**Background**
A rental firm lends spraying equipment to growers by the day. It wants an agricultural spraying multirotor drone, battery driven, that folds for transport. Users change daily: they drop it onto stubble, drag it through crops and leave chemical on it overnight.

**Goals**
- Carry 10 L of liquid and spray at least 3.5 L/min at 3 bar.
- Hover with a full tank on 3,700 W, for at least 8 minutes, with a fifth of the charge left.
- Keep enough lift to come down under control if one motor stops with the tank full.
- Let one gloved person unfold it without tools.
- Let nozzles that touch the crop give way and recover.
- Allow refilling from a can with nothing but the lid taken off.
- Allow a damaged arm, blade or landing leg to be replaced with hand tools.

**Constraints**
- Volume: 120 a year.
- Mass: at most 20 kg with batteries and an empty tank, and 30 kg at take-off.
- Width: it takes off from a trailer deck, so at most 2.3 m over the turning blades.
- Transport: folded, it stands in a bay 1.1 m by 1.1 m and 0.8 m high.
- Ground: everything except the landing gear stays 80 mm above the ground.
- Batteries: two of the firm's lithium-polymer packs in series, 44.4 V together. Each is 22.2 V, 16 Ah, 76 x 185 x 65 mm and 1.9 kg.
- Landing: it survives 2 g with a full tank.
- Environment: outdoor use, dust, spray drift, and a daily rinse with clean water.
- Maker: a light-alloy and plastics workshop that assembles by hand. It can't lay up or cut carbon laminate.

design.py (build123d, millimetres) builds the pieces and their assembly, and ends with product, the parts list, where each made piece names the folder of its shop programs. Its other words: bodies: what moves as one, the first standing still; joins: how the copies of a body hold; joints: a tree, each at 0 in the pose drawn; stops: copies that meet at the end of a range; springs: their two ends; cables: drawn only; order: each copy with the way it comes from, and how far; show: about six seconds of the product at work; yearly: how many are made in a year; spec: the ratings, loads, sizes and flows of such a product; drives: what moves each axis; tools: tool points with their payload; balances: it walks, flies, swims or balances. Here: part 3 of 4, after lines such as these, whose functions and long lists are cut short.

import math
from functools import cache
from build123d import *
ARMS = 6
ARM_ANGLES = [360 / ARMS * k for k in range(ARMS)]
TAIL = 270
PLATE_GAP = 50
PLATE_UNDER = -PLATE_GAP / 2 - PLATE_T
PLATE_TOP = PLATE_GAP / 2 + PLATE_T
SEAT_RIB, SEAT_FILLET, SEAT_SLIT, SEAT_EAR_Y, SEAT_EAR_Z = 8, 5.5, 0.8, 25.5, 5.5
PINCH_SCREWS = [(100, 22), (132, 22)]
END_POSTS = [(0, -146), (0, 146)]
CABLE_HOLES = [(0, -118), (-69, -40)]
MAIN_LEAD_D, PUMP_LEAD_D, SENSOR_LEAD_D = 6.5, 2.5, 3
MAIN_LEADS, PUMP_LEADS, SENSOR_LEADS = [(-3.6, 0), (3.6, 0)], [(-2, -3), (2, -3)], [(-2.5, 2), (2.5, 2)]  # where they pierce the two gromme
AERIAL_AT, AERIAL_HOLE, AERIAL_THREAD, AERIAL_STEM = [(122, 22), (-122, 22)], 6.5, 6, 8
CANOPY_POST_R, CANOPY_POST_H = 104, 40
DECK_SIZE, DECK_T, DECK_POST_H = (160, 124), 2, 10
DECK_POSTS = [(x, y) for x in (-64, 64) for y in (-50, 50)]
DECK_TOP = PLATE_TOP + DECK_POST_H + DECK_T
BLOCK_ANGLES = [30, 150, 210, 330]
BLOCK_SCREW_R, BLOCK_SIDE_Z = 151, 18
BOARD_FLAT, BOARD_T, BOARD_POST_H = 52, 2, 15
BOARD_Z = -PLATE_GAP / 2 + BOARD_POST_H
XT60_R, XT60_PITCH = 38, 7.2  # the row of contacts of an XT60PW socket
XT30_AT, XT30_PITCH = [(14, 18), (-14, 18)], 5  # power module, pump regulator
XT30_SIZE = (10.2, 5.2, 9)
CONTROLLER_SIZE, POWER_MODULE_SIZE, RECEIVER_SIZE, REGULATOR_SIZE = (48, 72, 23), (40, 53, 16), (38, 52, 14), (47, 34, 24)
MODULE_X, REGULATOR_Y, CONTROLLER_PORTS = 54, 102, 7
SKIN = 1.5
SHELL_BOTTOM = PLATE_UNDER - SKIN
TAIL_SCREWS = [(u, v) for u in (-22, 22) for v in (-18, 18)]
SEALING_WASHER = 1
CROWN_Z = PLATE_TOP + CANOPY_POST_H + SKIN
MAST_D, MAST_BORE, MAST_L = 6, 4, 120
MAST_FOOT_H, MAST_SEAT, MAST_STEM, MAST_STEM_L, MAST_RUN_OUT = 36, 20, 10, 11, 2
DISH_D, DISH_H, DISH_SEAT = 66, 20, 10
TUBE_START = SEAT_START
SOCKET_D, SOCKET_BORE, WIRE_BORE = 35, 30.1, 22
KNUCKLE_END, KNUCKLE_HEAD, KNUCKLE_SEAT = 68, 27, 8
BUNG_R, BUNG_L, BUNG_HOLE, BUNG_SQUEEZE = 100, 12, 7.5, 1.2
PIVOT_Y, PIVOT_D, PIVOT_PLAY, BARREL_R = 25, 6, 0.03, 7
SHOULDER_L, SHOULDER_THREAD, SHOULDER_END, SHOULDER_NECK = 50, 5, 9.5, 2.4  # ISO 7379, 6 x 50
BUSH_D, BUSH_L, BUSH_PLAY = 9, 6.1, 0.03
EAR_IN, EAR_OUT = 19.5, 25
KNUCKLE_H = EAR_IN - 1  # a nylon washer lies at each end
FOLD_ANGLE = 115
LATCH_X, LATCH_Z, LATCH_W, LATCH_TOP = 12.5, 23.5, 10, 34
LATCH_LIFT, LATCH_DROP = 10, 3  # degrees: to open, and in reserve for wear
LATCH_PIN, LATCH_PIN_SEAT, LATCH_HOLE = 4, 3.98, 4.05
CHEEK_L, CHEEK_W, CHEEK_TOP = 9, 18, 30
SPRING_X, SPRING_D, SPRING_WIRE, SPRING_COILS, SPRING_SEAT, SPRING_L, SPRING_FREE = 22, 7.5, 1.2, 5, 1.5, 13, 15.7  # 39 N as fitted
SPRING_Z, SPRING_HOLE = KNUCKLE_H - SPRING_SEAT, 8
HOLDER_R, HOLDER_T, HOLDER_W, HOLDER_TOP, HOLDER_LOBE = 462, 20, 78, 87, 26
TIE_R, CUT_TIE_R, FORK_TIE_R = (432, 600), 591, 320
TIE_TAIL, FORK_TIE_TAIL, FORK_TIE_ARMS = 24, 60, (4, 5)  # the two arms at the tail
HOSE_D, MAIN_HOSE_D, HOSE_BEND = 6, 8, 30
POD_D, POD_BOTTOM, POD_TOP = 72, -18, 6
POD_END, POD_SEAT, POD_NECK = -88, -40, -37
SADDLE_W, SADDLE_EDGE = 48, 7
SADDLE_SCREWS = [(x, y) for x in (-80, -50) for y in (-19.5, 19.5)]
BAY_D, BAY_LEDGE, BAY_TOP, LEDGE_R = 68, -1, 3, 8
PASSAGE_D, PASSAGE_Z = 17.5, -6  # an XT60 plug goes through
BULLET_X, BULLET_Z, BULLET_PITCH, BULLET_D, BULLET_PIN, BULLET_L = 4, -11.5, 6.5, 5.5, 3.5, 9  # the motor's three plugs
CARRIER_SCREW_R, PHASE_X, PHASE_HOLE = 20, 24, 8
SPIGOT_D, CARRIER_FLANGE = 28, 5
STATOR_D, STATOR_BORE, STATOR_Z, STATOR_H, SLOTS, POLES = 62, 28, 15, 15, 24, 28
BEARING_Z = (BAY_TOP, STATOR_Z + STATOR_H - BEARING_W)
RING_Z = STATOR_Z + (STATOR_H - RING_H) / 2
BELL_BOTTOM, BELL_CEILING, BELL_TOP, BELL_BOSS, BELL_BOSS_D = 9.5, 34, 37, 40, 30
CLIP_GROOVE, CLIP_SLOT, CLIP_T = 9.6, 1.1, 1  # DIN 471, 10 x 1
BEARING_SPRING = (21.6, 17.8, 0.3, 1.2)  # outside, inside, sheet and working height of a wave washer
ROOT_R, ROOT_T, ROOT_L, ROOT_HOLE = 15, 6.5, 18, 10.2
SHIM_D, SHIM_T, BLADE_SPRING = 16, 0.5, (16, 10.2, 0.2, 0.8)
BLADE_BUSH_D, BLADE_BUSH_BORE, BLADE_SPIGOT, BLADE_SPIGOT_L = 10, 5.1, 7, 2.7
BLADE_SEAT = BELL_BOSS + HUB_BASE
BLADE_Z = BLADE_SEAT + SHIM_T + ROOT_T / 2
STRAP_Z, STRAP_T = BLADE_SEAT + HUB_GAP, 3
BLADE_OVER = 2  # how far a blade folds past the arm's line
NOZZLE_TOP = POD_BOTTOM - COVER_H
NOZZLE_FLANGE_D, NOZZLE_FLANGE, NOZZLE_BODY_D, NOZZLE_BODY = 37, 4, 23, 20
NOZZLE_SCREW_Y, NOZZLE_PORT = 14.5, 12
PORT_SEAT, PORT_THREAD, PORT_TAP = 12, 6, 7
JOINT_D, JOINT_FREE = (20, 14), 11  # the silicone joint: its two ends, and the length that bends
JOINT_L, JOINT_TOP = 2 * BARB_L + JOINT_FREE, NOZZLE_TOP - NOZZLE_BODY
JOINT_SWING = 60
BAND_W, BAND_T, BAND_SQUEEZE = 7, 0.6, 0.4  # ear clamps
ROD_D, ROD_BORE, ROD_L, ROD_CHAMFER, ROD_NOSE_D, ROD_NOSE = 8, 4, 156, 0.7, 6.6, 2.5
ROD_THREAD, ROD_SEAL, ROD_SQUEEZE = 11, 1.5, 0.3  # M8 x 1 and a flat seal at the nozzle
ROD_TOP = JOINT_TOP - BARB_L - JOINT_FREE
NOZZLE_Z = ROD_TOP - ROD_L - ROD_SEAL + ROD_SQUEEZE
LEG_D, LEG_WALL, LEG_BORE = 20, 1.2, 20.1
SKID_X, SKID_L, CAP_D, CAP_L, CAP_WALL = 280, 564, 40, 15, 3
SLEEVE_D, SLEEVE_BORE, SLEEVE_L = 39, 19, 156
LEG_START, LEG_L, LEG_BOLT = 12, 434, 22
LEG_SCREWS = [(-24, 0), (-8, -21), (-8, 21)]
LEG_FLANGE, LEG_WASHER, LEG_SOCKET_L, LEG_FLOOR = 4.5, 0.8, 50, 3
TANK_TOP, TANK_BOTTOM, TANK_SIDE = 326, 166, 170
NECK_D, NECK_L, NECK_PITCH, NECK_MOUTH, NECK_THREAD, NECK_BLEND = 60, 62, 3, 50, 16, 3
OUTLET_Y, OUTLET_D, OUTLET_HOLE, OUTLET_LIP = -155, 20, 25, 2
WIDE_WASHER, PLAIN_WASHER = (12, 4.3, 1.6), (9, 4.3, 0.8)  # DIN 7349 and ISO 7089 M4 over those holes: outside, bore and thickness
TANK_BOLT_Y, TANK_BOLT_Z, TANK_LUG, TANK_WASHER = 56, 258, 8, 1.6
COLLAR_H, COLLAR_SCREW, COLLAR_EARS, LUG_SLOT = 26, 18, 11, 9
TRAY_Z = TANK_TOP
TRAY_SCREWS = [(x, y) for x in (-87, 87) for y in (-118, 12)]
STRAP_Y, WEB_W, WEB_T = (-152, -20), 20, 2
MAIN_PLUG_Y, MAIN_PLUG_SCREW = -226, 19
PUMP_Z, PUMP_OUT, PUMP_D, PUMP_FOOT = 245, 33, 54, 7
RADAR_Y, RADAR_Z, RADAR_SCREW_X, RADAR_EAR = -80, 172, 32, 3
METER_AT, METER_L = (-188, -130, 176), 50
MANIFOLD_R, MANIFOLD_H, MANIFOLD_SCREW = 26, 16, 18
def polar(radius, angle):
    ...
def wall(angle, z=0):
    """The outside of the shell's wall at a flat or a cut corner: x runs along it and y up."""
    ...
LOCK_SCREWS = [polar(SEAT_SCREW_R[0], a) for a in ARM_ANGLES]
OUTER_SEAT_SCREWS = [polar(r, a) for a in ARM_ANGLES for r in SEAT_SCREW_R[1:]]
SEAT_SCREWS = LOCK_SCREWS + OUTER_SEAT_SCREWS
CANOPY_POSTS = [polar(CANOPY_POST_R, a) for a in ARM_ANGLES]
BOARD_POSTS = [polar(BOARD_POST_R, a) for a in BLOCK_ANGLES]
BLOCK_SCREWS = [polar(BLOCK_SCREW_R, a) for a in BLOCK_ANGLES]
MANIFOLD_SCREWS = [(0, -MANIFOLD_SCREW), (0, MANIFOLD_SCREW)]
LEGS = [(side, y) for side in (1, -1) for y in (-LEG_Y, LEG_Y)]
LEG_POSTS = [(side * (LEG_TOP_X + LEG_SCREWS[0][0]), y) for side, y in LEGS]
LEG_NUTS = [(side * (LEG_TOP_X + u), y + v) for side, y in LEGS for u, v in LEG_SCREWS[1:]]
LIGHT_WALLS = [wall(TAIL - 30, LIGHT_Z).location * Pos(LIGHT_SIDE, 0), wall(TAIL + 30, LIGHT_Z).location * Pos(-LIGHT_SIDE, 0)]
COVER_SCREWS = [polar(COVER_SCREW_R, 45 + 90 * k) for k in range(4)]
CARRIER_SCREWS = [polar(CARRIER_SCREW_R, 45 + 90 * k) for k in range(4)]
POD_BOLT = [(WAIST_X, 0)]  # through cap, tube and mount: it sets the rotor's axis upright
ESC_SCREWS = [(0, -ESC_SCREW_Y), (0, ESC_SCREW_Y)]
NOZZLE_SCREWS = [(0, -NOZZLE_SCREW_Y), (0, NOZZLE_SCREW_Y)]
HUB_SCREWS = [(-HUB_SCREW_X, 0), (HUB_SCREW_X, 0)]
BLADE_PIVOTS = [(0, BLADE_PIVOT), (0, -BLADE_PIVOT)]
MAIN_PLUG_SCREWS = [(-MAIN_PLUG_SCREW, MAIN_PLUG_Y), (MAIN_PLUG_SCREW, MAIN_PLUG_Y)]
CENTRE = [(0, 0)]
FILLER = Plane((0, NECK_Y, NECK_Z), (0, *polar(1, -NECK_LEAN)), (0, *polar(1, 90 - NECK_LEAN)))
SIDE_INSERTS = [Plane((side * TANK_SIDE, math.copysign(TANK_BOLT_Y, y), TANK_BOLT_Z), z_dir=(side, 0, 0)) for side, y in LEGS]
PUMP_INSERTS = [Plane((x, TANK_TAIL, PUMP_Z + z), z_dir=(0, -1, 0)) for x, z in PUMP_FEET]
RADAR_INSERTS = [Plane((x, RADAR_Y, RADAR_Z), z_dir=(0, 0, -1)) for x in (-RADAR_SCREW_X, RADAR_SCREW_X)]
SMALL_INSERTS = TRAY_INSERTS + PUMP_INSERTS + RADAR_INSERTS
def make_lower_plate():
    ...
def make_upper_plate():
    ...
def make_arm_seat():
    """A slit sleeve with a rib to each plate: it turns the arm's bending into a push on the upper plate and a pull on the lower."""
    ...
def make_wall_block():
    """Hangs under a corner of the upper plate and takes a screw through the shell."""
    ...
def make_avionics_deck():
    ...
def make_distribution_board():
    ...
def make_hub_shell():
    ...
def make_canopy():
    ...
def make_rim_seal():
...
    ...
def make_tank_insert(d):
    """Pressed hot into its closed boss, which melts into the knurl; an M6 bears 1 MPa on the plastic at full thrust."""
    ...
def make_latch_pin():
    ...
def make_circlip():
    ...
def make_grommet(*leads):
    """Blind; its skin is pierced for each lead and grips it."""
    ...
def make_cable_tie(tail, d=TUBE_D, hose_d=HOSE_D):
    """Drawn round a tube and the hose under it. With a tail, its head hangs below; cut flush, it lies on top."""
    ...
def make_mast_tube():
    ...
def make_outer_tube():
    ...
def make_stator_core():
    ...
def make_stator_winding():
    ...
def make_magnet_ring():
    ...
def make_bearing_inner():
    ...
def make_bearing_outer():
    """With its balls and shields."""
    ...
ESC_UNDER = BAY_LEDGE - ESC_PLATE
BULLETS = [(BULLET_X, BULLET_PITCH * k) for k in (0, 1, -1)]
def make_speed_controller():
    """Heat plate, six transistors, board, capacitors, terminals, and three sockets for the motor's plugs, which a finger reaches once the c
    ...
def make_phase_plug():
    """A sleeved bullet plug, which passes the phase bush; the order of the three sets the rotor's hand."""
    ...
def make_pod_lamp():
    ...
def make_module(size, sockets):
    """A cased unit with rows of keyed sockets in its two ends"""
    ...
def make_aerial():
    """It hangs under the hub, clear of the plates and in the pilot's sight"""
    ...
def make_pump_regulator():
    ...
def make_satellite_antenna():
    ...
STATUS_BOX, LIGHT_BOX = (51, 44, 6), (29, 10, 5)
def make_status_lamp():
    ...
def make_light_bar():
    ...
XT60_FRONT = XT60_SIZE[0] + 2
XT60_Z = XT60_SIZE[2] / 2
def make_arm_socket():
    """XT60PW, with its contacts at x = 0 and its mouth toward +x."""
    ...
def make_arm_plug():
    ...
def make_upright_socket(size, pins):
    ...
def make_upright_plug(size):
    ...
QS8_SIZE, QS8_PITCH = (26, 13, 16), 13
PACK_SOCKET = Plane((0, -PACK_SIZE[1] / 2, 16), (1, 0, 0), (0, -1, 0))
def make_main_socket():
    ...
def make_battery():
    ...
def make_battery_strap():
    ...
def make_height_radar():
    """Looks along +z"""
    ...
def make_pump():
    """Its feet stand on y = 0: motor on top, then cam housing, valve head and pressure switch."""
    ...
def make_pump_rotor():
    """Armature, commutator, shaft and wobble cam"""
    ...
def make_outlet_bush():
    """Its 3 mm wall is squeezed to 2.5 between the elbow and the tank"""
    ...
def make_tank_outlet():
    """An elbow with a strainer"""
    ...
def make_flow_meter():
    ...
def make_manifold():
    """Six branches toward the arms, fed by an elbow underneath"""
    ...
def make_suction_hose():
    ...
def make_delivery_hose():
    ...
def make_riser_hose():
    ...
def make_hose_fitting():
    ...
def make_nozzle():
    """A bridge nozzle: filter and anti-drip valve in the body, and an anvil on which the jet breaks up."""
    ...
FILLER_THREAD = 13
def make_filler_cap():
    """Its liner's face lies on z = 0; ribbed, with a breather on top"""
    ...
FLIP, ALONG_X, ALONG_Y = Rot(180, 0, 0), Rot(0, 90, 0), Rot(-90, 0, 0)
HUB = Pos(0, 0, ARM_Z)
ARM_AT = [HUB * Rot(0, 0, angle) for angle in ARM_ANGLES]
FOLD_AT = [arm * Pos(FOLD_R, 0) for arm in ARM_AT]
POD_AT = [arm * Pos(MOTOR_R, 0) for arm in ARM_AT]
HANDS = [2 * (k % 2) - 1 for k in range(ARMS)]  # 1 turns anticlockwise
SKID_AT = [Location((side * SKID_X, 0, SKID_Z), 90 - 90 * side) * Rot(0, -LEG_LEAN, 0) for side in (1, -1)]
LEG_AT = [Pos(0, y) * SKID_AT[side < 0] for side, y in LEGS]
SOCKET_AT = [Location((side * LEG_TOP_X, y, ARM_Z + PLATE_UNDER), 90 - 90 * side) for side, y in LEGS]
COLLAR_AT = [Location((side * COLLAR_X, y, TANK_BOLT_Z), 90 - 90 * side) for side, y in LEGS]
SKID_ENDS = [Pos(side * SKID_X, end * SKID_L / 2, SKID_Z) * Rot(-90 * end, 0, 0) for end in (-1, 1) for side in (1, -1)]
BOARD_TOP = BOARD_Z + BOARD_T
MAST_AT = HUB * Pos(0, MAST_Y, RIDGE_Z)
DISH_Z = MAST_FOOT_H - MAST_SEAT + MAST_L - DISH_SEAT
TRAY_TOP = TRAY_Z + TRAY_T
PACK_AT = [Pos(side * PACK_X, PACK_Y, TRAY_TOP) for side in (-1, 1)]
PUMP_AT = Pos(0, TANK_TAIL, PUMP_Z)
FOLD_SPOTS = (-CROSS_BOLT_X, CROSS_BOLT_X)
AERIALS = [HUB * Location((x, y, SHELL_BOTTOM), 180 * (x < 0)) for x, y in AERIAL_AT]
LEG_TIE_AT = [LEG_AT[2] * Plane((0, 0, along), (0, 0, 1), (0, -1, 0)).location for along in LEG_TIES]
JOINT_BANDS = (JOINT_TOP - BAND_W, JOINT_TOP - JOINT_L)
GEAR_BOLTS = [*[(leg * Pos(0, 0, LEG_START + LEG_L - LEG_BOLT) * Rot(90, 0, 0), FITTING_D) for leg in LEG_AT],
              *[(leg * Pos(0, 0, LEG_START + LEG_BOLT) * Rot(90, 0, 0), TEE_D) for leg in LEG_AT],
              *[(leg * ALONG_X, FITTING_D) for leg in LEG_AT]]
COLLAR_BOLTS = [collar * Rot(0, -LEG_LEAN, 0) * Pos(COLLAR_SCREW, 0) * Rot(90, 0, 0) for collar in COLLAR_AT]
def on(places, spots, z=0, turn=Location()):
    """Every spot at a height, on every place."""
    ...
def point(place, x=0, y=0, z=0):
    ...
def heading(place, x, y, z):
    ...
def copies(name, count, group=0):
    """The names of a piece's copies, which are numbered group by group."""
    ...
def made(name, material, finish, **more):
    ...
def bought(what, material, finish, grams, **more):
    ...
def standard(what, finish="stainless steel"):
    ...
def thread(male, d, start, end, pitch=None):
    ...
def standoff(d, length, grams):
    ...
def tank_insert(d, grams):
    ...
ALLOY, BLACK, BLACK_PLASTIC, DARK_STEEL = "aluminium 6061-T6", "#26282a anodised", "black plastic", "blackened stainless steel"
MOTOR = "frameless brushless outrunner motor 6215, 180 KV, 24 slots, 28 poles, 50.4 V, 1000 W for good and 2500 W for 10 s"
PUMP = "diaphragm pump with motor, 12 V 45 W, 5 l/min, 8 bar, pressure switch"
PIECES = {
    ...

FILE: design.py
    **made("Mast foot", ALLOY, BLACK, threads=[thread(True, MAST_STEM, (0, 0, -MAST_STEM_L), (0, 0, -MAST_RUN_OUT), 1)]), **made("Antenna dish", "PA12", BLACK_PLASTIC),
    **made("Inner tube", ALLOY, BLACK), **made("Fold fork", ALLOY, BLACK), **made("Fold knuckle", ALLOY, BLACK), **made("Fold latch", "aluminium 7075-T6", BLACK),
    **made("Fold bush", "stainless steel 303", "stainless steel"), **made("Blade bush", "stainless steel 303", "stainless steel"), **made("Tube bung", "foam", "#2e3032 foam"),
    **made("Latch spring", "stainless steel 304", "stainless steel"), **made("Blade holder", "foam", "#2e3032 foam"),
    **made("Motor mount", ALLOY, BLACK), **made("Mount cap", ALLOY, BLACK), **made("Pod cover", "PA6-GF30", BLACK_PLASTIC),
    **made("Stator carrier", ALLOY, BLACK), **made("Rotor bell", ALLOY, BLACK), **made("Rotor shaft", "stainless steel 303", "stainless steel"),
    **made("Propeller hub", ALLOY, BLACK), **made("Hub strap", ALLOY, BLACK), **made("Blade CCW", "PA6-GF30", "#4a4f52 plastic"), **made("Blade CW", "PA6-GF30", "#4a4f52 plastic"),
    **made("Nozzle root", "acetal (POM)", BLACK_PLASTIC), **made("Nozzle joint", "silicone", "black rubber"),
    **made("Nozzle rod", ALLOY, BLACK, threads=[thread(True, ROD_D, (0, 0, ROD_NOSE - ROD_L), (0, 0, ROD_THREAD + 2 - ROD_L), 1)]),
    **made("Leg", ALLOY, BLACK), **made("Skid", ALLOY, BLACK), **made("Leg socket", "PA6-GF30", BLACK_PLASTIC), **made("Skid tee", "PA6-GF30", BLACK_PLASTIC),
    **made("Tank clamp left", "PA12", BLACK_PLASTIC), **made("Tank clamp right", "PA12", BLACK_PLASTIC), **made("Skid cap", "rubber EPDM", "black rubber"),
    "Tail sleeve": {"folder": "skid_sleeve", "material": "foam", "finish": "#e2524e foam"},
    "Nose sleeve": {"folder": "skid_sleeve", "material": "foam", "finish": "#7d8480 foam"},
    **made("Tank", "HDPE", "#e4ecec plastic", threads=[thread(True, NECK_D, point(FILLER.location), point(FILLER.location, z=-NECK_THREAD), NECK_PITCH)]),
    **made("Battery plate", "phenolic laminate", "#b9b08c plastic"),
    "Outer tube": bought(f"carbon-fibre tube 30 x 27, {OUTER_TUBE_L} long, cross-drilled at both ends in one jig by its supplier", "carbon fibre", "#26282a plastic", 62),
    "Mast tube": bought(f"carbon-fibre tube {MAST_D} x {MAST_BORE}, {MAST_L} long", "carbon fibre", "#26282a plastic", 3),
    "Stator core": bought(MOTOR, "electrical steel", "steel", 150), "Stator winding": bought(MOTOR, "copper", "copper", 65), "Magnet ring": bought(MOTOR, "steel", "nickel", 85),
    "Bearing inner": {"bought": "BEARING 6900"}, "Bearing outer": {"bought": "BEARING 6900"},
    "Circlip": bought("shaft circlip DIN 471 10 x 1, groove 9.6 x 1.1", "spring steel", "blackened spring steel", 0.43, flexible=True),
    "Bearing spring": bought("wave spring washer for a 22 mm bearing, 21.6 x 17.8 x 0.3, 30 N", "spring steel", "bright steel", 0.28, flexible=True),
    "Blade spring": bought("wave spring washer 10 x 16 x 0.2, for 10 mm shaft, 30 N, stainless", "stainless spring steel 301", "stainless steel", 0.19, flexible=True),
    "Fold bolt": bought(f"shoulder screw {PIVOT_D} x {SHOULDER_L}, M{SHOULDER_THREAD}, ISO 7379, 12.9, black zinc flake", "alloy steel 12.9", "blackened steel", 14.7,
                        threads=[thread(True, SHOULDER_THREAD, (0, 0, -SHOULDER_L - SHOULDER_NECK), (0, 0, -SHOULDER_L - SHOULDER_END))]),
    **{name: bought(f"stepless ear clamp for a {d} mm hose, {BAND_W} x {BAND_T}, stainless", "stainless steel 304", DARK_STEEL, grams, flexible=True) for name, d, grams in zip(("Root clamp", "Rod clamp"), JOINT_D, (2.4, 1.8))},
    "Speed controller": bought("field-oriented speed controller, 12S 50.4 V, 80 A, supply current limited to 50 A, potted, with 12 V lamp output", "aluminium", "#1f5c3a plastic", 45),
    "Pod lamp": bought("navigation lamp LED 12 V 1 W, potted", "PC", "#d8dcd8 plastic", 8),
    "Flight controller": bought("flight controller with gyros and barometer, 5 V 3 W, 12 V lamp and CAN outputs", "aluminium", "#55585c anodised", 87),
    "Power module": bought("power module, 12S in, 5 V 3 A and 12 V 2 A out, with voltage sensing", "aluminium", "#55585c anodised", 41),
    "Receiver": bought("radio receiver with telemetry and two aerial sockets, 2.4 GHz, 5 V 1 W", "ABS", BLACK_PLASTIC, 21),
    "Aerial": bought("whip aerial 2.4 GHz with knuckle, sealed bulkhead stem M6 x 0.75 and coaxial lead", "TPU", BLACK_PLASTIC, 9, threads=[thread(True, AERIAL_THREAD, (0, 0, 0), (0, 0, AERIAL_STEM), 0.75)]),
    "Pump regulator": bought("pump regulator, 15 to 60 V in, 12 V 6 A out, pulse controlled", "aluminium", BLACK, 72),
    "Satellite antenna": bought("satellite receiver with compass, 5 V 0.5 W", "ASA", "white plastic", 40),
    "Status lamp": bought("status lamp LED module 5 V 1 W", "PC", "white plastic", 14, threads=[thread(False, 3, (u, v, 0), (u, v, -STATUS_BOX[2])) for u, v in TAIL_SCREWS]),
    "Light bar": bought("LED light bar 12 V 1 W, four lamps", "PC", "white plastic", 3),
    "Height radar": bought("height radar 24 GHz, CAN, 12 V 1.5 W", "ABS", BLACK_PLASTIC, 60),
    "Arm socket": bought("XT60PW board socket, 60 A", "PA6", "yellow plastic", 4), "Arm plug": bought("XT60 plug, 60 A", "PA6", "yellow plastic", 3.5),
    "Phase plug": bought("bullet plug 3.5 mm, gold-plated, sleeved, 70 A", "brass C360", "black rubber", 1),
    "Small socket": bought("XT30UPB board socket, 30 A", "PA6", "yellow plastic", 1), "Small plug": bought("XT30 plug, 30 A", "PA6", "yellow plastic", 1),
    "Main socket": bought("QS8 anti-spark panel socket, two-pole, 110 A, 300 A for 10 s", "PA6", BLACK_PLASTIC, 20),
    **{name: bought("QS8 plug, two-pole, 110 A, 300 A for 10 s", "PA6", BLACK_PLASTIC, 15) for name in ("Main plug", "Battery plug")},
    "Battery": bought("lithium-polymer battery pack 6S 22.2 V 16 Ah 15C, 30C for 10 s, in a hard case with a two-pole socket, with fuse, protection and thermistor", "lithium-polymer", "#e3dcb8 plastic", 1900),
    "Battery strap": bought("hook-and-loop webbing strap 20 x 2, 600 long, with buckle", "fabric", "black fabric", 12, flexible=True),
    **{name: bought("blind rubber grommet for a 20 mm hole, 1.5 mm panel", "rubber", "black rubber", 2, flexible=True) for name in ("Grommet", "Lead grommet")},
    "Rim seal": bought("closed-cell EPDM sponge strip 8 x 10, self-adhesive, 1,080 long", "foam", "#2e3032 foam", 10),
    "Tank washer": bought("large washer ISO 7093 M6, 6.4 x 18 x 1.6, A2", "stainless steel 304", "stainless steel", 2.8),
    **{name: bought(f"thick washer DIN 7349 M4, 4.3 x 12 x 1.6, A2, {look}", "stainless steel 304", finish, 1.2) for name, look, finish in (("Tray washer", "bright", "stainless steel"), ("Pump washer", "black", DARK_STEEL))},
    **{name: bought("sealing washer 3 x 7 x 1, EPDM", "rubber EPDM", "black rubber", 0.05) for name in ("Lamp washer", "Canopy washer")},
    **{name: bought("cable tie 4.8 x 200, nylon, 220 N", "PA6", BLACK_PLASTIC, 1.2, flexible=True) for name in ("Cable tie", "Fork tie")},
    **{name: bought("cable tie 4.8 x 200, nylon, 220 N, cut flush", "PA6", BLACK_PLASTIC, 1, flexible=True) for name in ("Cut cable tie", "Leg tie")},
    "Pump": bought(PUMP, "PA6-GF30", BLACK_PLASTIC, 400), "Pump rotor": bought(PUMP, "steel", "copper", 170),
    "Tank outlet": bought("tank outlet elbow with strainer, 20 mm spigot, 8 mm push-in", "PP", BLACK_PLASTIC, 9),
    "Outlet bush": bought("top-hat tank grommet for a 20 mm spigot in a 25 mm hole, FKM", "rubber FKM", "black rubber", 3),
    "Rod seal": bought("flat seal 4 x 6.9 x 1.5, FKM", "rubber FKM", "black rubber", 0.1),
    "Pod bush": bought("split rubber cable bush for a 17.5 mm hole, 8.5 mm bore", "rubber EPDM", "black rubber", 0.9),
    "Phase bush": bought("silicone cable bush for an 8 mm hole, 7 mm bore", "silicone", "black rubber", 0.1),
    "Blade washer": bought("nylon shim washer DIN 988 10 x 16 x 0.5", "PA6", "white plastic", 0.07), "Fold washer": bought("nylon shim washer DIN 988 6 x 12 x 1", "PA6", "white plastic", 0.1),
    "Flow meter": bought("turbine flow meter 5 V, 0.3 to 6 l/min, 8 mm push-in", "PA6", "#55595a plastic", 22),
    "Manifold": bought("push-in distributor, 8 mm to six of 6 mm, 10 bar", "acetal (POM)", BLACK_PLASTIC, 45),
    **{f"{name} hose": bought(f"polyurethane hose 8 x 5.5, 10 bar, {length} long", "TPU", "clear", grams, flexible=True, tube=MAIN_HOSE_D) for name, length, grams in (("Suction", 165, 5), ("Delivery", 235, 8), ("Riser", 385, 12))},
    "Hose fitting": bought("push-in fitting M6 for 6 mm hose, 10 bar, with sealing ring", "acetal (POM)", BLACK_PLASTIC, 2, threads=[thread(True, PORT_THREAD, (0, 0, 0), (0, 0, -6))]),
    "Nozzle": bought("bridge spray nozzle with filter and anti-drip valve, M8 x 1, 0.7 l/min at 3 bar", "acetal (POM)", BLACK_PLASTIC, 7, threads=[thread(False, ROD_D, (0, 0, ROD_THREAD), (0, 0, ROD_NOSE), 1)]),
    "Filler cap": bought("tank lid 60 mm with liner and breather valve", "PP", BLACK_PLASTIC, 25, threads=[thread(False, NECK_D, (0, 0, -FILLER_THREAD), (0, 0, 0), NECK_PITCH)]),
    "Hub post": standoff(4, PLATE_GAP, 4), "Board post": standoff(3, BOARD_POST_H, 0.8), "Deck post": standoff(3, DECK_POST_H, 0.5), "Canopy post": standoff(3, CANOPY_POST_H, 2),
    "Small insert": tank_insert(4, 3.4), "Large insert": tank_insert(6, 13),
    "Leg nut": standard("CLINCH M4"), "Manifold nut": standard("CLINCH M3"), "Mast nut": standard("ISO4035 M10x1"), "Mast washer": standard("ISO7089 M10"), "Latch pin": standard(f"ISO2338 {LATCH_PIN}x{CHEEK_W}"),
    "Leg washer": standard("ISO7089 M4"), "Radar washer": standard("ISO7089 M4"), "Aerial nut": standard("ISO4035 M6x0.75"),
    **{name: standard("ISO7040 M5", DARK_STEEL) for name in ("Fold nut", "Blade nut")}, **{name: standard("ISO7089 M5") for name in ("Fold nut washer", "Blade nut washer")},
    **{name: standard("ISO10511 M3") for name in ("Tube nut", "Pod nut", "Gear nut", "Collar nut", "Socket nut")},
    **{name: standard(f"TAPPING 2.9x{length}") for name, length in (("Block screw", 9.5), ("Shell screw", 9.5), ("Nozzle screw", 13))},
}
# These screws are stainless, the blade bolts A4-80. Those without a lock nut that go into metal get medium thread locker.
CAP_SCREWS = {"Pinch screw": (3, 12), "Leg screw": (4, 14), "Lamp screw": (3, 8), "Tube bolt": (3, 40), "Manifold screw": (3, 25), "Pod bolt": (3, 40), "Saddle screw": (3, 16),
              "Carrier screw": (3, 8), "Hub screw": (4, 25), "Gear bolt": (3, 35), "Collar screw": (3, 16), "Socket screw": (3, 12)}
BUTTON_SCREWS = {"Seat foot screw": (4, 10), "Seat screw": (4, 10), "Tube lock screw": (4, 14), "Post screw": (4, 10), "End post screw": (4, 12), "Floor screw": (3, 10), "Board screw": (3, 8), "Deck screw": (3, 6), "Canopy screw": (3, 8),
                 "Controller screw": (3, 8), "Cover screw": (3, 10), "Blade bolt": (5, 25), "Tank bolt": (6, 20), "Tray screw": (4, 12), "Pump screw": (4, 16), "Radar screw": (4, 12)}
DARK_SCREWS = ("Pod bolt", "Gear bolt", "Blade bolt")

for norm, table in (("ISO4762", CAP_SCREWS), ("ISO7380", BUTTON_SCREWS)):
    PIECES |= {name: standard(f"{norm} M{d}x{length}", DARK_STEEL if name in DARK_SCREWS else "stainless steel") for name, (d, length) in table.items()}


def screws(name, places):
    screw = make_cap_screw(*CAP_SCREWS[name]) if name in CAP_SCREWS else make_button_screw(*BUTTON_SCREWS[name])
    return placed(screw, places)


def placed(piece, places):
    return [place * piece for place in places]


if __name__ == "__main__":
    blade_places = [[pod * Pos(*pivot, BLADE_Z) * Rot(0, 0, 180) for pod in POD_AT[first::2] for pivot in BLADE_PIVOTS] for first in (1, 0)]
    lock_nut, sleeve, short_tapping = make_lock_nut(3), make_skid_sleeve(), make_tapping_screw(9.5)
    pivot_nut, pivot_washer, sealing_washer = make_lock_nut(5), make_tube(10, 5.3, 1), make_tube(7, 3, SEALING_WASHER)
    tail = HUB * wall(TAIL).location
    assembly = Compound(children=[
        HUB * Pos(0, 0, PLATE_UNDER) * make_lower_plate(),  # Lower plate-1
        HUB * Pos(0, 0, PLATE_GAP / 2) * make_upper_plate(),  # Upper plate-1
        HUB * make_hub_shell(),  # Hub shell-1
        HUB * make_canopy(),  # Canopy-1
        HUB * make_rim_seal(),  # Rim seal-1
        *placed(make_arm_seat(), ARM_AT),  # Arm seat
        *screws("Pinch screw", on(ARM_AT, PINCH_SCREWS, SEAT_EAR_Z)),  # Pinch screw
        *screws("Seat screw", on([HUB], OUTER_SEAT_SCREWS, PLATE_TOP)),  # Seat screw
        *screws("Seat foot screw", on([HUB], SEAT_SCREWS, PLATE_UNDER, FLIP)),  # Seat foot screw
        *screws("Tube lock screw", on([HUB], LOCK_SCREWS, PLATE_TOP)),  # Tube lock screw
        *placed(make_post(4, PLATE_GAP), on([HUB], LEG_POSTS + END_POSTS, -PLATE_GAP / 2)),  # Hub post
        *screws("Post screw", on([HUB], LEG_POSTS + END_POSTS, PLATE_TOP)),  # Post screw
        *screws("End post screw", on([HUB], END_POSTS, SHELL_BOTTOM, FLIP)),  # End post screw
        *placed(make_clinch_nut(4), on([HUB], LEG_NUTS, -PLATE_GAP / 2)),  # Leg nut
        *placed(make_clinch_nut(3), on([HUB], MANIFOLD_SCREWS, -PLATE_GAP / 2)),  # Manifold nut
        *placed(make_wall_block(), [HUB * Location((*polar(BLOCK_SCREW_R, a), PLATE_GAP / 2), a) for a in BLOCK_ANGLES]),  # Wall block
        *placed(short_tapping, on([HUB], BLOCK_SCREWS, PLATE_TOP)),  # Block screw
        *placed(short_tapping, [HUB * wall(a, BLOCK_SIDE_Z).location for a in BLOCK_ANGLES]),  # Shell screw
        *placed(make_arm_seal(), on(ARM_AT, [(wall(0).origin.X - SKIN / 2, 0)], 0, ALONG_X)),  # Arm seal
        HUB * Pos(*CABLE_HOLES[0], SHELL_BOTTOM) * make_grommet((MAIN_LEADS, MAIN_LEAD_D)),  # Grommet-1
        HUB * Pos(*CABLE_HOLES[1], SHELL_BOTTOM) * make_grommet((PUMP_LEADS, PUMP_LEAD_D), (SENSOR_LEADS, SENSOR_LEAD_D)),  # Lead grommet-1
        *placed(make_aerial(), AERIALS),  # Aerial
        *placed(make_post(AERIAL_THREAD, 3), on(AERIALS, CENTRE, SKIN)),  # Aerial nut
        tail * Pos(0, 0, -SKIN) * make_status_lamp(),  # Status lamp-1
        *placed(sealing_washer, on([tail], TAIL_SCREWS)),  # Lamp washer
        *screws("Lamp screw", on([tail], TAIL_SCREWS, SEALING_WASHER)),  # Lamp screw
        *placed(make_light_bar(), [HUB * place * Pos(0, 0, -SKIN) for place in LIGHT_WALLS]),  # Light bar
        *placed(make_post(3, BOARD_POST_H), on([HUB], BOARD_POSTS, -PLATE_GAP / 2)),  # Board post
        *screws("Floor screw", on([HUB], BOARD_POSTS, SHELL_BOTTOM, FLIP)),  # Floor screw
        HUB * Pos(0, 0, BOARD_Z) * make_distribution_board(),  # Distribution board-1
        *screws("Board screw", on([HUB], BOARD_POSTS, BOARD_TOP)),  # Board screw
        *placed(make_arm_socket(), on(ARM_AT, [(XT60_R, 0)], BOARD_TOP)),  # Arm socket
        *placed(make_arm_plug(), on(ARM_AT, [(XT60_R + XT60_FRONT, 0)], BOARD_TOP + XT60_Z)),  # Arm plug
        *placed(make_upright_socket(XT30_SIZE, XT30_PITCH), on([HUB], XT30_AT, BOARD_TOP)),  # Small socket
        *placed(make_upright_plug(XT30_SIZE), on([HUB], XT30_AT, BOARD_TOP + XT30_SIZE[2])),  # Small plug
        *placed(make_post(3, DECK_POST_H), on([HUB], DECK_POSTS, PLATE_TOP)),  # Deck post
        *screws("Deck screw", on([HUB], DECK_POSTS, PLATE_GAP / 2, FLIP) + on([HUB], DECK_POSTS, DECK_TOP)),  # Deck screw
        HUB * Pos(0, 0, DECK_TOP - DECK_T) * make_avionics_deck(),  # Avionics deck-1
        HUB * Pos(0, 0, DECK_TOP) * make_module(CONTROLLER_SIZE, CONTROLLER_PORTS),  # Flight controller-1
        HUB * Pos(MODULE_X, 0, DECK_TOP) * make_module(POWER_MODULE_SIZE, 2),  # Power module-1
        HUB * Pos(-MODULE_X, 0, DECK_TOP) * make_module(RECEIVER_SIZE, 3),  # Receiver-1
        HUB * Pos(0, REGULATOR_Y, PLATE_TOP) * make_pump_regulator(),  # Pump regulator-1
        *placed(make_post(3, CANOPY_POST_H), on([HUB], CANOPY_POSTS, PLATE_TOP)),  # Canopy post
        *screws("Canopy screw", on([HUB], CANOPY_POSTS, PLATE_GAP / 2, FLIP) + on([HUB], CANOPY_POSTS, CROWN_Z + SEALING_WASHER)),  # Canopy screw
        *placed(sealing_washer, on([HUB], CANOPY_POSTS, CROWN_Z)),  # Canopy washer
        MAST_AT * make_mast_foot(),  # Mast foot-1
        MAST_AT * Pos(0, 0, -SKIN) * FLIP * make_tube(20, 10.5, 2),  # Mast washer-1
        MAST_AT * Pos(0, 0, -SKIN - 2) * FLIP * make_post(MAST_STEM, 5),  # Mast nut-1
        MAST_AT * Pos(0, 0, MAST_FOOT_H - MAST_SEAT) * make_mast_tube(),  # Mast tube-1
        MAST_AT * Pos(0, 0, DISH_Z) * make_antenna_dish(),  # Antenna dish-1
        MAST_AT * Pos(0, 0, DISH_Z + DISH_H) * make_satellite_antenna(),  # Satellite antenna-1
        *placed(make_inner_tube(), on(ARM_AT, [(TUBE_START, 0)])),  # Inner tube
        *placed(make_tube_bung(), on(ARM_AT, [(BUNG_R, 0)], 0, ALONG_X)),  # Tube bung
        *placed(make_fold_fork(), FOLD_AT),  # Fold fork
        *placed(make_fold_knuckle(), FOLD_AT),  # Fold knuckle
        *placed(make_outer_tube(), on(FOLD_AT, [(KNUCKLE_SEAT, 0)])),  # Outer tube
        *screws("Tube bolt", on(FOLD_AT, [(x, -SOCKET_D / 2) for x in FOLD_SPOTS], 0, Rot(90, 0, 0))),  # Tube bolt
        *placed(lock_nut, on(FOLD_AT, [(x, SOCKET_D / 2) for x in FOLD_SPOTS], 0, ALONG_Y)),  # Tube nut
        *placed(make_fold_bush(), on(FOLD_AT, [(0, PIVOT_Y)], EAR_IN)),  # Fold bush
        *placed(make_shoulder_screw(), on(FOLD_AT, [(0, PIVOT_Y)], EAR_IN + BUSH_L)),  # Fold bolt
        *placed(pivot_washer, on(FOLD_AT, [(0, PIVOT_Y)], -EAR_OUT, FLIP)),  # Fold nut washer
        *placed(pivot_nut, on(FOLD_AT, [(0, PIVOT_Y)], -EAR_OUT - 1, FLIP)),  # Fold nut
        *placed(make_tube(12, PIVOT_D + 0.1, 1), [fold * Pos(0, PIVOT_Y, z) for fold in FOLD_AT for z in (-EAR_IN, KNUCKLE_H)]),  # Fold washer
        *placed(make_fold_latch(), FOLD_AT),  # Fold latch
        *placed(make_latch_pin(), on(FOLD_AT, [(LATCH_X, -CHEEK_W / 2)], LATCH_Z, ALONG_Y)),  # Latch pin
        *placed(make_latch_spring(), on(FOLD_AT, [(SPRING_X, 0)], SPRING_Z)),  # Latch spring
        *placed(make_cable_tie(TIE_TAIL), on(ARM_AT, [(r, 0) for r in TIE_R])),  # Cable tie
        *placed(make_cable_tie(0), on(ARM_AT, [(CUT_TIE_R, 0)])),  # Cut cable tie
        *placed(make_cable_tie(FORK_TIE_TAIL, SOCKET_D), on([ARM_AT[k] for k in FORK_TIE_ARMS], [(FORK_TIE_R, 0)])),  # Fork tie
        *placed(make_cable_tie(0, LEG_D, MAIN_HOSE_D), LEG_TIE_AT),  # Leg tie
        *placed(make_blade_holder(), [arm * Location((HOLDER_R, 0, 0), 90 - 90 * hand) for arm, hand in zip(ARM_AT, HANDS)]),  # Blade holder
        *placed(make_motor_mount(), POD_AT),  # Motor mount
        *placed(make_mount_cap(), POD_AT),  # Mount cap
        *screws("Saddle screw", on(POD_AT, SADDLE_SCREWS, SADDLE_EDGE)),  # Saddle screw
        *screws("Pod bolt", on(POD_AT, POD_BOLT, SOCKET_D / 2)),  # Pod bolt
        *placed(lock_nut, on(POD_AT, POD_BOLT, -SOCKET_D / 2, FLIP)),  # Pod nut
        *placed(make_stator_carrier(), POD_AT),  # Stator carrier
        *screws("Carrier screw", on(POD_AT, CARRIER_SCREWS, BAY_TOP, FLIP)),  # Carrier screw
        *placed(make_stator_core(), on(POD_AT, CENTRE, STATOR_Z)),  # Stator core
        *placed(make_stator_winding(), on(POD_AT, CENTRE, STATOR_Z)),  # Stator winding
        *placed(make_bearing_outer(), [pod * Pos(0, 0, z) for pod in POD_AT for z in BEARING_Z]),  # Bearing outer
        *placed(make_bearing_inner(), [pod * Pos(0, 0, z) for pod in POD_AT for z in BEARING_Z]),  # Bearing inner
        *placed(make_wave_washer(*BEARING_SPRING), on(POD_AT, CENTRE, CARRIER_TOP - UPPER_SEAT_DEPTH)),  # Bearing spring
        *placed(make_rotor_bell(), POD_AT),  # Rotor bell
        *placed(make_magnet_ring(), on(POD_AT, CENTRE, RING_Z)),  # Magnet ring
        *placed(make_rotor_shaft(), POD_AT),  # Rotor shaft
        *placed(make_circlip(), on(POD_AT, CENTRE, BAY_TOP - CLIP_T)),  # Circlip
        *placed(make_propeller_hub(), on(POD_AT, CENTRE, BELL_BOSS)),  # Propeller hub
        *placed(make_hub_strap(), on(POD_AT, CENTRE, STRAP_Z)),  # Hub strap
        *screws("Hub screw", on(POD_AT, HUB_SCREWS, STRAP_Z + STRAP_T)),  # Hub screw
        *screws("Blade bolt", on(POD_AT, BLADE_PIVOTS, BELL_BOSS, FLIP)),  # Blade bolt
        *placed(pivot_washer, on(POD_AT, BLADE_PIVOTS, STRAP_Z + STRAP_T)),  # Blade nut washer
        *placed(pivot_nut, on(POD_AT, BLADE_PIVOTS, STRAP_Z + STRAP_T + 1)),  # Blade nut
        *placed(make_blade_bush(), on(POD_AT, BLADE_PIVOTS, BLADE_SEAT)),  # Blade bush
        *placed(make_tube(SHIM_D, BLADE_BUSH_D + 0.1, SHIM_T), [pod * Pos(*pivot, z) for pod in POD_AT for z in (BLADE_SEAT, BLADE_Z + ROOT_T / 2) for pivot in BLADE_PIVOTS]),  # Blade washer
        *placed(make_wave_washer(*BLADE_SPRING), on(POD_AT, BLADE_PIVOTS, STRAP_Z - BLADE_SPRING[3])),  # Blade spring
        *placed(make_blade_ccw(), blade_places[0]),  # Blade CCW
        *placed(make_blade_cw(), blade_places[1]),  # Blade CW
        *placed(make_tube(PASSAGE_D + 0.2, 8.5, 4), on(POD_AT, [(POD_NECK, 0)], PASSAGE_Z, ALONG_X)),  # Pod bush
        *placed(make_tube(PHASE_HOLE + 0.2, 7, POD_TOP + CARRIER_FLANGE - BAY_TOP), on(POD_AT, [(PHASE_X, 0)], BAY_TOP)),  # Phase bush
        *placed(make_speed_controller(), POD_AT),  # Speed controller
        *screws("Controller screw", on(POD_AT, ESC_SCREWS, ESC_UNDER, FLIP)),  # Controller screw
        *placed(make_phase_plug(), on(POD_AT, BULLETS, BULLET_Z, ALONG_X)),  # Phase plug
        *placed(make_pod_lamp(), POD_AT),  # Pod lamp
        *placed(make_pod_cover(), on(POD_AT, CENTRE, POD_BOTTOM)),  # Pod cover
        *screws("Cover screw", on(POD_AT, COVER_SCREWS, NOZZLE_TOP, FLIP)),  # Cover screw
        *placed(make_nozzle_root(), on(POD_AT, CENTRE, NOZZLE_TOP)),  # Nozzle root
        *placed(make_tapping_screw(13), on(POD_AT, NOZZLE_SCREWS, NOZZLE_TOP - NOZZLE_FLANGE, FLIP)),  # Nozzle screw
        *placed(make_hose_fitting(), on(POD_AT, [(-NOZZLE_FACE, 0)], NOZZLE_TOP - NOZZLE_PORT, Rot(0, -90, 0))),  # Hose fitting
        *placed(make_nozzle_joint(), on(POD_AT, CENTRE, JOINT_TOP)),  # Nozzle joint
        *placed(make_ear_clamp(JOINT_D[0]), on(POD_AT, CENTRE, JOINT_BANDS[0])),  # Root clamp
        *placed(make_ear_clamp(JOINT_D[1]), on(POD_AT, CENTRE, JOINT_BANDS[1])),  # Rod clamp
        *placed(make_tube(6.9, ROD_BORE, ROD_SEAL), on(POD_AT, CENTRE, NOZZLE_Z)),  # Rod seal
        *placed(make_nozzle_rod(), on(POD_AT, CENTRE, ROD_TOP)),  # Nozzle rod
        *placed(make_nozzle(), [pod * Location((0, 0, NOZZLE_Z), -a) for pod, a in zip(POD_AT, ARM_ANGLES)]),  # Nozzle
        *placed(make_leg_socket(), [socket * LEG_AXIS.location for socket in SOCKET_AT]),  # Leg socket
        *placed(make_tube(9, 4.3, LEG_WASHER), on(SOCKET_AT, LEG_SCREWS, -LEG_FLANGE, FLIP)),  # Leg washer
        *screws("Leg screw", on(SOCKET_AT, LEG_SCREWS, -LEG_FLANGE - LEG_WASHER, FLIP)),  # Leg screw
        *placed(make_leg(), on(LEG_AT, CENTRE, LEG_START)),  # Leg
        *placed(make_skid_tee(), LEG_AT),  # Skid tee
        *placed(make_skid(), SKID_AT),  # Skid
        *screws("Gear bolt", [place * Pos(0, 0, width / 2) for place, width in GEAR_BOLTS]),  # Gear bolt
        *placed(lock_nut, [place * Pos(0, 0, -width / 2) * FLIP for place, width in GEAR_BOLTS]),  # Gear nut
        *placed(sleeve, on(SKID_ENDS[:2], CENTRE, CAP_WALL - CAP_L - SLEEVE_L)),  # Tail sleeve
        *placed(sleeve, on(SKID_ENDS[2:], CENTRE, CAP_WALL - CAP_L - SLEEVE_L)),  # Nose sleeve
        *placed(make_skid_cap(), SKID_ENDS),  # Skid cap
        *placed(make_tank_clamp_left(), COLLAR_AT[::3]),  # Tank clamp left
        *placed(make_tank_clamp_right(), COLLAR_AT[1:3]),  # Tank clamp right
        *screws("Collar screw", on(COLLAR_BOLTS, CENTRE, COLLAR_EARS / 2)),  # Collar screw
        *placed(lock_nut, on(COLLAR_BOLTS, CENTRE, -COLLAR_EARS / 2, FLIP)),  # Collar nut
        make_tank(),  # Tank-1
        *placed(make_tank_insert(6), [plane.location for plane in SIDE_INSERTS]),  # Large insert
        *placed(make_tank_insert(4), [plane.location for plane in SMALL_INSERTS]),  # Small insert
        *placed(make_tube(18, 6.4, TANK_WASHER), [plane.offset(TANK_LUG).location for plane in SIDE_INSERTS]),  # Tank washer
        *screws("Tank bolt", [plane.offset(TANK_LUG + TANK_WASHER).location for plane in SIDE_INSERTS]),  # Tank bolt
        FILLER.location * make_filler_cap(),  # Filler cap-1
        Pos(0, OUTLET_Y, TANK_BOTTOM) * make_outlet_bush(),  # Outlet bush-1
        Pos(0, OUTLET_Y, TANK_BOTTOM) * make_tank_outlet(),  # Tank outlet-1
        PUMP_AT * make_pump(),  # Pump-1
        PUMP_AT * Pos(0, -PUMP_OUT) * make_pump_rotor(),  # Pump rotor-1
        *placed(make_tube(*WIDE_WASHER), [plane.offset(PUMP_FOOT).location for plane in PUMP_INSERTS]),  # Pump washer
        *screws("Pump screw", [plane.offset(PUMP_FOOT + WIDE_WASHER[2]).location for plane in PUMP_INSERTS]),  # Pump screw
        Pos(0, RADAR_Y, RADAR_Z) * FLIP * make_height_radar(),  # Height radar-1
        *placed(make_tube(*PLAIN_WASHER), [plane.offset(RADAR_EAR).location for plane in RADAR_INSERTS]),  # Radar washer
        *screws("Radar screw", [plane.offset(RADAR_EAR + PLAIN_WASHER[2]).location for plane in RADAR_INSERTS]),  # Radar screw
        Pos(*METER_AT) * make_flow_meter(),  # Flow meter-1
        HUB * Pos(0, 0, SHELL_BOTTOM) * make_manifold(),  # Manifold-1
        *screws("Manifold screw", on([HUB], MANIFOLD_SCREWS, SHELL_BOTTOM - MANIFOLD_H, FLIP)),  # Manifold screw
        make_suction_hose(),  # Suction hose-1
        make_delivery_hose(),  # Delivery hose-1
        make_riser_hose(),  # Riser hose-1
        Pos(0, 0, TRAY_Z) * make_battery_plate(),  # Battery plate-1
        *placed(make_tube(*WIDE_WASHER), on([Location()], TRAY_SCREWS, TRAY_TOP)),  # Tray washer
        *screws("Tray screw", on([Location()], TRAY_SCREWS, TRAY_TOP + WIDE_WASHER[2])),  # Tray screw
        Pos(0, MAIN_PLUG_Y, TRAY_TOP) * make_main_socket(),  # Main socket-1
        Pos(0, MAIN_PLUG_Y, TRAY_TOP + QS8_SIZE[2]) * make_upright_plug(QS8_SIZE),  # Main plug-1
        *screws("Socket screw", on([Location()], MAIN_PLUG_SCREWS, TRAY_TOP + 3)),  # Socket screw
        *placed(lock_nut, on([Location()], MAIN_PLUG_SCREWS, TRAY_Z, FLIP)),  # Socket nut
        *placed(make_battery(), PACK_AT),  # Battery
        *placed(make_upright_plug(QS8_SIZE), [pack * PACK_SOCKET.location for pack in PACK_AT]),  # Battery plug
        *placed(make_battery_strap(), on([Location()], [(0, y) for y in STRAP_Y], TRAY_Z)),  # Battery strap
    ])

# ======== Motion
FOLDS = {f"fold {k + 1}": FOLD_ANGLE for k in range(ARMS)}
HOLDER_LIFT = 150
bodies, joints, stops, springs, drives, joins = {"frame": ["Lower plate-1"]}, [], [], [], [], []

for k, (fold, pod, hand) in enumerate(zip(FOLD_AT, POD_AT, HANDS)):
    n = k + 1
    arm, latch, rotor, holder, lance = f"arm {n}", f"latch {n}", f"rotor {n}", f"holder {n}", f"lance {n}"
    own = lambda name, count=1: copies(name, count, k)
    blades = copies("Blade CCW" if hand > 0 else "Blade CW", 2, k // 2)
    spread = {f"blade {n}a": 90, f"blade {n}b": 90}
    bodies[arm] = [*own("Fold knuckle"), *own("Outer tube"), own("Tube bolt", 2)[1], own("Tube nut", 2)[1], *own("Latch pin"), *own("Latch spring"), *own("Cable tie", 2), *own("Cut cable tie"),
                   *own("Motor mount"), *own("Mount cap"), *own("Saddle screw", 4), *own("Pod bolt"), *own("Pod nut"), *own("Stator carrier"), *own("Carrier screw", 4), *own("Stator core"), *own("Stator winding"), *own("Bearing outer", 2),
                   *own("Bearing spring"), *own("Speed controller"), *own("Controller screw", 2), *own("Phase plug", 3), *own("Pod lamp"), *own("Pod cover"), *own("Cover screw", 4),
                   *own("Nozzle root"), *own("Nozzle screw", 2), *own("Hose fitting"), *own("Nozzle joint"), *own("Root clamp"), *own("Pod bush"), *own("Phase bush")]
    bodies[lance] = [*own("Nozzle rod"), *own("Rod clamp"), *own("Rod seal"), *own("Nozzle")]
    bodies[latch] = own("Fold latch")
    bodies[rotor] = [*own("Rotor bell"), *own("Magnet ring"), *own("Rotor shaft"), *own("Bearing inner", 2), *own("Circlip"),
                     *own("Propeller hub"), *own("Hub strap"), *own("Hub screw", 2), *own("Blade bolt", 2), *own("Blade bush", 2), *own("Blade washer", 4),
                     *own("Blade spring", 2), *own("Blade nut washer", 2), *own("Blade nut", 2)]
    bodies[holder] = own("Blade holder")
    joints += [
        {"name": f"fold {n}", "type": "hinge", "on": "frame", "moves": arm, "at": point(fold, 0, PIVOT_Y), "axis": [0, 0, 1], "range": [0, FOLD_ANGLE],
         "after": {latch: LATCH_LIFT, f"latch {n % ARMS + 1}": LATCH_LIFT, f"fold {n % ARMS + 1}": 70}, "holds_by": [own("Fold washer", 2)[0], *own("Fold knuckle")]},
        {"name": latch, "type": "hinge", "on": arm, "moves": latch, "at": point(fold, LATCH_X, 0, LATCH_Z), "axis": heading(fold, 0, 1, 0), "range": [0, LATCH_LIFT]},
        {"name": holder, "type": "slide", "on": arm, "moves": holder, "at": point(ARM_AT[k], HOLDER_R), "axis": [0, 0, 1], "range": [0, HOLDER_LIFT], "loose": True, "after": spread},
        {"name": lance, "type": "hinge", "on": arm, "moves": lance, "at": point(pod, z=JOINT_TOP - JOINT_L / 2), "axis": [1, 0, 0], "range": [-JOINT_SWING, JOINT_SWING], "flexes": own("Nozzle joint")[0]},
        {"name": rotor, "type": "hinge", "on": arm, "moves": rotor, "at": point(pod, z=STATOR_Z), "axis": [0, 0, hand], "after": spread}]
    for name, blade, pivot, washer_copy in zip(spread, blades, BLADE_PIVOTS, own("Blade washer", 4)):
        bodies[name] = [blade]
        joints.append({"name": name, "type": "hinge", "on": rotor, "moves": name, "at": point(pod, *pivot, BLADE_Z), "axis": [0, 0, -math.copysign(1, pivot[1])],
                       "range": [-BLADE_OVER, 180 + BLADE_OVER], "holds_by": [washer_copy, blade]})
    stops += [{"joint": f"fold {n}", "at": angle, "between": [*own("Fold knuckle"), *own("Fold fork")]} for angle in (0, FOLD_ANGLE)]
    stops += [{"joint": latch, "at": angle, "between": [*own("Fold latch"), *own(met)]} for angle, met in ((0, "Fold fork"), (LATCH_LIFT, "Fold knuckle"))]
    springs.append({"copy": own("Latch spring")[0], "from": [arm, point(fold, SPRING_X, 0, SPRING_Z)], "to": [latch, point(fold, SPRING_X, 0, SPRING_Z + SPRING_L)]})
    # 180 KV gives 0.053 N m an ampere in the winding: 28 A for good, 64 A at the peak. Loaded hover asks 1.3 N m at 3,800 rpm, full thrust 3.4 N m at 6,200 rpm.
    drives.append({"joint": rotor, "by": [*own("Stator core"), *own("Magnet ring")], "rated": 1.5, "peak": 3.4, "speed": 37200})
    joins += [[*own("Mount cap"), *own("Outer tube"), "clamp"], [*own("Inner tube"), *own("Fold fork"), "glue"], [*own("Outer tube"), *own("Fold knuckle"), "glue"],
              [*own("Latch pin"), *own("Fold knuckle"), "press"], [*own("Stator core"), *own("Stator carrier"), "glue"], [*own("Magnet ring"), *own("Rotor bell"), "glue"],
              [*own("Rotor shaft"), *own("Rotor bell"), "press"], [*own("Pod lamp"), *own("Motor mount"), "glue"], [*own("Arm seal"), *own("Inner tube"), "press"],
              [*own("Arm seat"), *own("Inner tube"), "clamp"], [*own("Pod bush"), *own("Motor mount"), "press"], [*own("Phase bush"), *own("Stator carrier"), "press"],
              [*own("Arm socket"), "Distribution board-1", "solder"]]
    # The lower bearing locates the rotor; its inner ring slides on with retaining compound. The upper outer ring floats on the wave washer.
    joins += [[own("Bearing outer", 2)[0], *own("Stator carrier"), "press"], [own("Bearing inner", 2)[0], *own("Rotor shaft"), "glue"], [own("Bearing inner", 2)[1], *own("Rotor shaft"), "press"]]
    joins += [[*own("Nozzle joint"), *own(spigot), "press"] for spigot in ("Nozzle root", "Nozzle rod")] + [[*own(band), *own("Nozzle joint"), "clamp"] for band in ("Root clamp", "Rod clamp")]
    joins += [[*own("Tube bung"), *own("Inner tube"), "press"]] + [[plug, *own("Speed controller"), "press"] for plug in own("Phase plug", 3)]
    joins += [[tie, *own("Outer tube"), "tie"] for tie in own("Cable tie", 2) + own("Cut cable tie")]

bodies |= {"pump rotor": ["Pump rotor-1"], "filler cap": ["Filler cap-1"]}
joints += [{"name": "pump", "type": "hinge", "on": "frame", "moves": "pump rotor", "at": point(PUMP_AT, 0, -PUMP_OUT), "axis": [0, 0, 1]},
           {"name": "filler cap", "type": "screw", "on": "frame", "moves": "filler cap", "at": point(FILLER.location), "axis": heading(FILLER.location, 0, 0, 1), "pitch": NECK_PITCH,
            "range": [0, 360 * FILLER_THREAD / NECK_PITCH], "comes_out": True}]
drives.append({"joint": "pump", "by": ["Pump-1", "Pump rotor-1"], "rated": 0.1, "peak": 0.3, "speed": 18000})
CLAMPS = ["Tank clamp left-1", "Tank clamp right-1", "Tank clamp right-2", "Tank clamp left-2"]
INSERTS = copies("Large insert", len(SIDE_INSERTS)) + copies("Small insert", len(SMALL_INSERTS))
SLEEVES = copies("Tail sleeve", 2) + copies("Nose sleeve", 2)
joins += [[nut, "Lower plate-1", "press"] for nut in copies("Leg nut", 8) + copies("Manifold nut", 2)]
joins += [[insert, "Tank-1", "press"] for insert in INSERTS]
joins += [[clamp, leg, "clamp"] for clamp, leg in zip(CLAMPS, copies("Leg", 4))]
joins += [[leg, fitting, "glue"] for name in ("Leg socket", "Skid tee") for leg, fitting in zip(copies("Leg", 4), copies(name, 4))]
joins += [[soft, f"Skid-{n % 2 + 1}", "press"] for softs in (SLEEVES, copies("Skid cap", 4)) for n, soft in enumerate(softs)]
joins += [[unit, "Avionics deck-1", "glue"] for unit in ("Flight controller-1", "Power module-1", "Receiver-1")]  # foam tape, which damps and peels off
joins += [[socket, "Distribution board-1", "solder"] for socket in copies("Small socket", 2)]
for plug, socket, count in (("Arm plug", "Arm socket", ARMS), ("Small plug", "Small socket", 2), ("Battery plug", "Battery", 2), ("Main plug", "Main socket", 1)):
    joins += [[*pair, "press"] for pair in zip(copies(plug, count), copies(socket, count))]  # sprung contacts that a hand pulls apart
joins += [[tie, f"Fold fork-{k + 1}", "tie"] for tie, k in zip(copies("Fork tie", 2), FORK_TIE_ARMS)] + [[tie, "Leg-3", "tie"] for tie in copies("Leg tie", 2)]
joins += [[bar, "Hub shell-1", "glue"] for bar in copies("Light bar", 2)]
joins += [[strap, pack, "tie"] for strap in copies("Battery strap", 2) for pack in copies("Battery", 2)]  # drawn through a buckle and closed by hook and loop
joins += [["Rim seal-1", "Canopy-1", "glue"], ["Pump regulator-1", "Upper plate-1", "glue"], ["Mast tube-1", "Mast foot-1", "glue"], ["Antenna dish-1", "Mast tube-1", "glue"], ["Satellite antenna-1", "Antenna dish-1", "glue"],
          ["Outlet bush-1", "Tank-1", "press"], ["Tank outlet-1", "Outlet bush-1", "press"]]
# The collets of push-in fittings grip the hoses
joins += [["Suction hose-1", "Tank outlet-1", "press"], ["Suction hose-1", "Pump-1", "press"], ["Delivery hose-1", "Pump-1", "press"],
          ["Delivery hose-1", "Flow meter-1", "press"], ["Riser hose-1", "Flow meter-1", "press"], ["Riser hose-1", "Manifold-1", "press"]]


# ======== Order of assembly
ABOVE, BELOW = [0, 0, 1], [0, 0, -1]


def put(names, way=None, travel=None, **more):
    return {"put": [names] if isinstance(names, str) else names, **({"from": way, "travel": travel} if way else {}), **more}


def each(names, places, travel):
    """Copies that each come in along their own z."""
    return [put(name, heading(place, 0, 0, 1), travel) for name, place in zip(names, places)]


def group(name, steps, way, travel):
    return [{"group": name, "steps": steps}, put(f"@{name}", way, travel)]


def arm_steps(k):
    n, fold = k + 1, FOLD_AT[k]
    own = lambda name, count=1: copies(name, count, k)
    out, inward, left, right = (heading(fold, x, y, 0) for x, y in ((1, 0), (-1, 0), (0, 1), (0, -1)))
    bearings = list(zip(own("Bearing outer", 2), own("Bearing inner", 2)))
    bell = [put(own("Rotor bell")), put(own("Rotor shaft"), ABOVE, 45), put([*bearings[1]], BELOW, 35), put(own("Magnet ring"), BELOW, 35)]  # it is balanced before it goes on
    motor = [put(own("Stator carrier")), put([*bearings[0]], BELOW, 10), put(own("Bearing spring"), ABOVE, 10), put(own("Stator core") + own("Stator winding"), ABOVE, 22),
             *group(f"bell {n}", bell, ABOVE, 40), put(own("Circlip"), BELOW, 6)]
    nozzle = [put(own("Nozzle root")), put(own("Hose fitting"), inward, 10), put(own("Nozzle joint"), BELOW, 15), put(own("Root clamp"), BELOW, 35), put(own("Rod clamp"), BELOW, 10),
              put(own("Nozzle rod"), BELOW, 15), *group(f"tip {n}", [put(own("Nozzle")), put(own("Rod seal"), ABOVE, 15)], BELOW, 15)]
    pod = [put(own("Motor mount")), put(own("Pod bush"), inward, 60), *group(f"motor {n}", motor, ABOVE, 15), put(own("Carrier screw", 4), BELOW, 35), put(own("Phase bush"), BELOW, 35), put(own("Speed controller"), BELOW, 25),
           put(own("Controller screw", 2), BELOW, 30), put(own("Phase plug", 3), path=[heading(fold, 6, 0, 0), [0, 0, -15]]), put(own("Pod lamp"), BELOW, 20), put(own("Pod cover"), BELOW, 10), put(own("Cover screw", 4), BELOW, 15),
           *group(f"nozzle {n}", nozzle, BELOW, 10), put(own("Nozzle screw", 2), BELOW, 50)]
    return [put(own("Fold fork")), put(own("Inner tube"), inward, 60), put(own("Tube bolt", 2)[0], right, 45), put(own("Tube nut", 2)[0], left, 10),
            put(own("Fold washer", 2), out, 20), put(own("Fold knuckle"), out, 20), put(own("Fold bush"), ABOVE, 10), put(own("Fold bolt"), ABOVE, 65), put(own("Fold nut washer"), BELOW, 12), put(own("Fold nut"), BELOW, 12),
            put(own("Latch spring"), ABOVE, 20), put(own("Fold latch"), ABOVE, 20), put(own("Latch pin"), right, 35),
            put(own("Outer tube"), out, 65), put(own("Tube bolt", 2)[1], right, 45), put(own("Tube nut", 2)[1], left, 10),
            *group(f"pod {n}", pod, BELOW, 70), put(own("Mount cap"), ABOVE, 30), put(own("Pod bolt"), ABOVE, 45), put(own("Saddle screw", 4), ABOVE, 30), put(own("Pod nut"), BELOW, 10),
            put(own("Tube bung"), inward, 35)]


def propeller_steps(k):
    """The two blades are a pair, matched by their moment about the pivot; the finished propeller is balanced before it goes on."""
    own = lambda name, count=1: copies(name, count, k)
    blades = copies("Blade CCW" if HANDS[k] > 0 else "Blade CW", 2, k // 2)
    steps = [put(own("Propeller hub")), put(own("Blade bush", 2), ABOVE, 15), put(own("Blade washer", 4)[:2], ABOVE, 15), put(blades, ABOVE, 15), put(own("Blade washer", 4)[2:], ABOVE, 10),
             put(own("Blade spring", 2), ABOVE, 10), put(own("Hub strap"), ABOVE, 10), put(own("Blade bolt", 2), BELOW, 30), put(own("Blade nut washer", 2), ABOVE, 12), put(own("Blade nut", 2), ABOVE, 12)]
    return [{"group": f"propeller {k + 1}", "steps": steps}, put(f"@propeller {k + 1}", path=[[0, 0, 3.2], heading(ARM_AT[k], 70, 0, 0)]), put(own("Hub screw", 2), ABOVE, 30)]


def gear_steps(side):
    """One skid with its two legs."""
    legs = (2 * side, 2 * side + 1)
    up, bolts = heading(SKID_AT[side], 0, 0, 1), lambda first: [first + leg for leg in legs]
    steps = [put(f"Skid-{side + 1}")]
    for leg in legs:
        along = [0, math.copysign(1, LEGS[leg][1]), 0]
        end = side + 2 * (LEGS[leg][1] > 0)
        steps += [put(f"Skid tee-{leg + 1}", along, SKID_L / 2), put(SLEEVES[end], along, SLEEVE_L + 20), put(f"Skid cap-{end + 1}", along, 20),
                  put(f"Leg-{leg + 1}", up, 45), put(CLAMPS[leg], up, LEG_L / 2 + 20)]
    return steps + gear_bolt_steps(bolts(4) + bolts(8))


def gear_bolt_steps(numbers):
    return [step for n in numbers for step in (put(f"Gear bolt-{n + 1}", heading(GEAR_BOLTS[n][0], 0, 0, 1), 40), put(f"Gear nut-{n + 1}", heading(GEAR_BOLTS[n][0], 0, 0, -1), 10))]


TAIL_OUT = heading(wall(TAIL).location, 0, 0, 1)
TAIL_IN = [-v for v in TAIL_OUT]
shell_steps = [put("Hub shell-1"), put("Status lamp-1", TAIL_IN, 15), put(copies("Lamp washer", 4), TAIL_OUT, 5), put(copies("Lamp screw", 4), TAIL_OUT, 12),
               *[put(bar, heading(place, 0, 0, -1), 12) for bar, place in zip(copies("Light bar", 2), LIGHT_WALLS)], put(["Grommet-1", "Lead grommet-1"], BELOW, 10),
               put(copies("Aerial", 2), BELOW, 15), put(copies("Aerial nut", 2), ABOVE, 15)]
chassis_steps = [put("Lower plate-1"), put(copies("Leg nut", 8) + copies("Manifold nut", 2), ABOVE, 10), put(copies("Arm seat", ARMS), ABOVE, 10), put(copies("Seat foot screw", 3 * ARMS), BELOW, 12)]
board_steps = [put("Distribution board-1"), put(copies("Arm socket", ARMS) + copies("Small socket", 2), ABOVE, 10)]
upper_steps = [put("Upper plate-1"), put(copies("Deck post", 4) + copies("Canopy post", ARMS), ABOVE, 10), put(copies("Deck screw", 4) + copies("Canopy screw", ARMS), BELOW, 12),
               put(copies("Wall block", 4), BELOW, 10), put(copies("Block screw", 4), ABOVE, 12)]
mast_steps = [put("Canopy-1"), put("Rim seal-1", BELOW, 20), put("Mast foot-1", ABOVE, 60), put("Mast washer-1", BELOW, 60), put("Mast nut-1", BELOW, 60), put("Mast tube-1", ABOVE, 25), put("Antenna dish-1", ABOVE, 15), put("Satellite antenna-1", ABOVE, 10)]
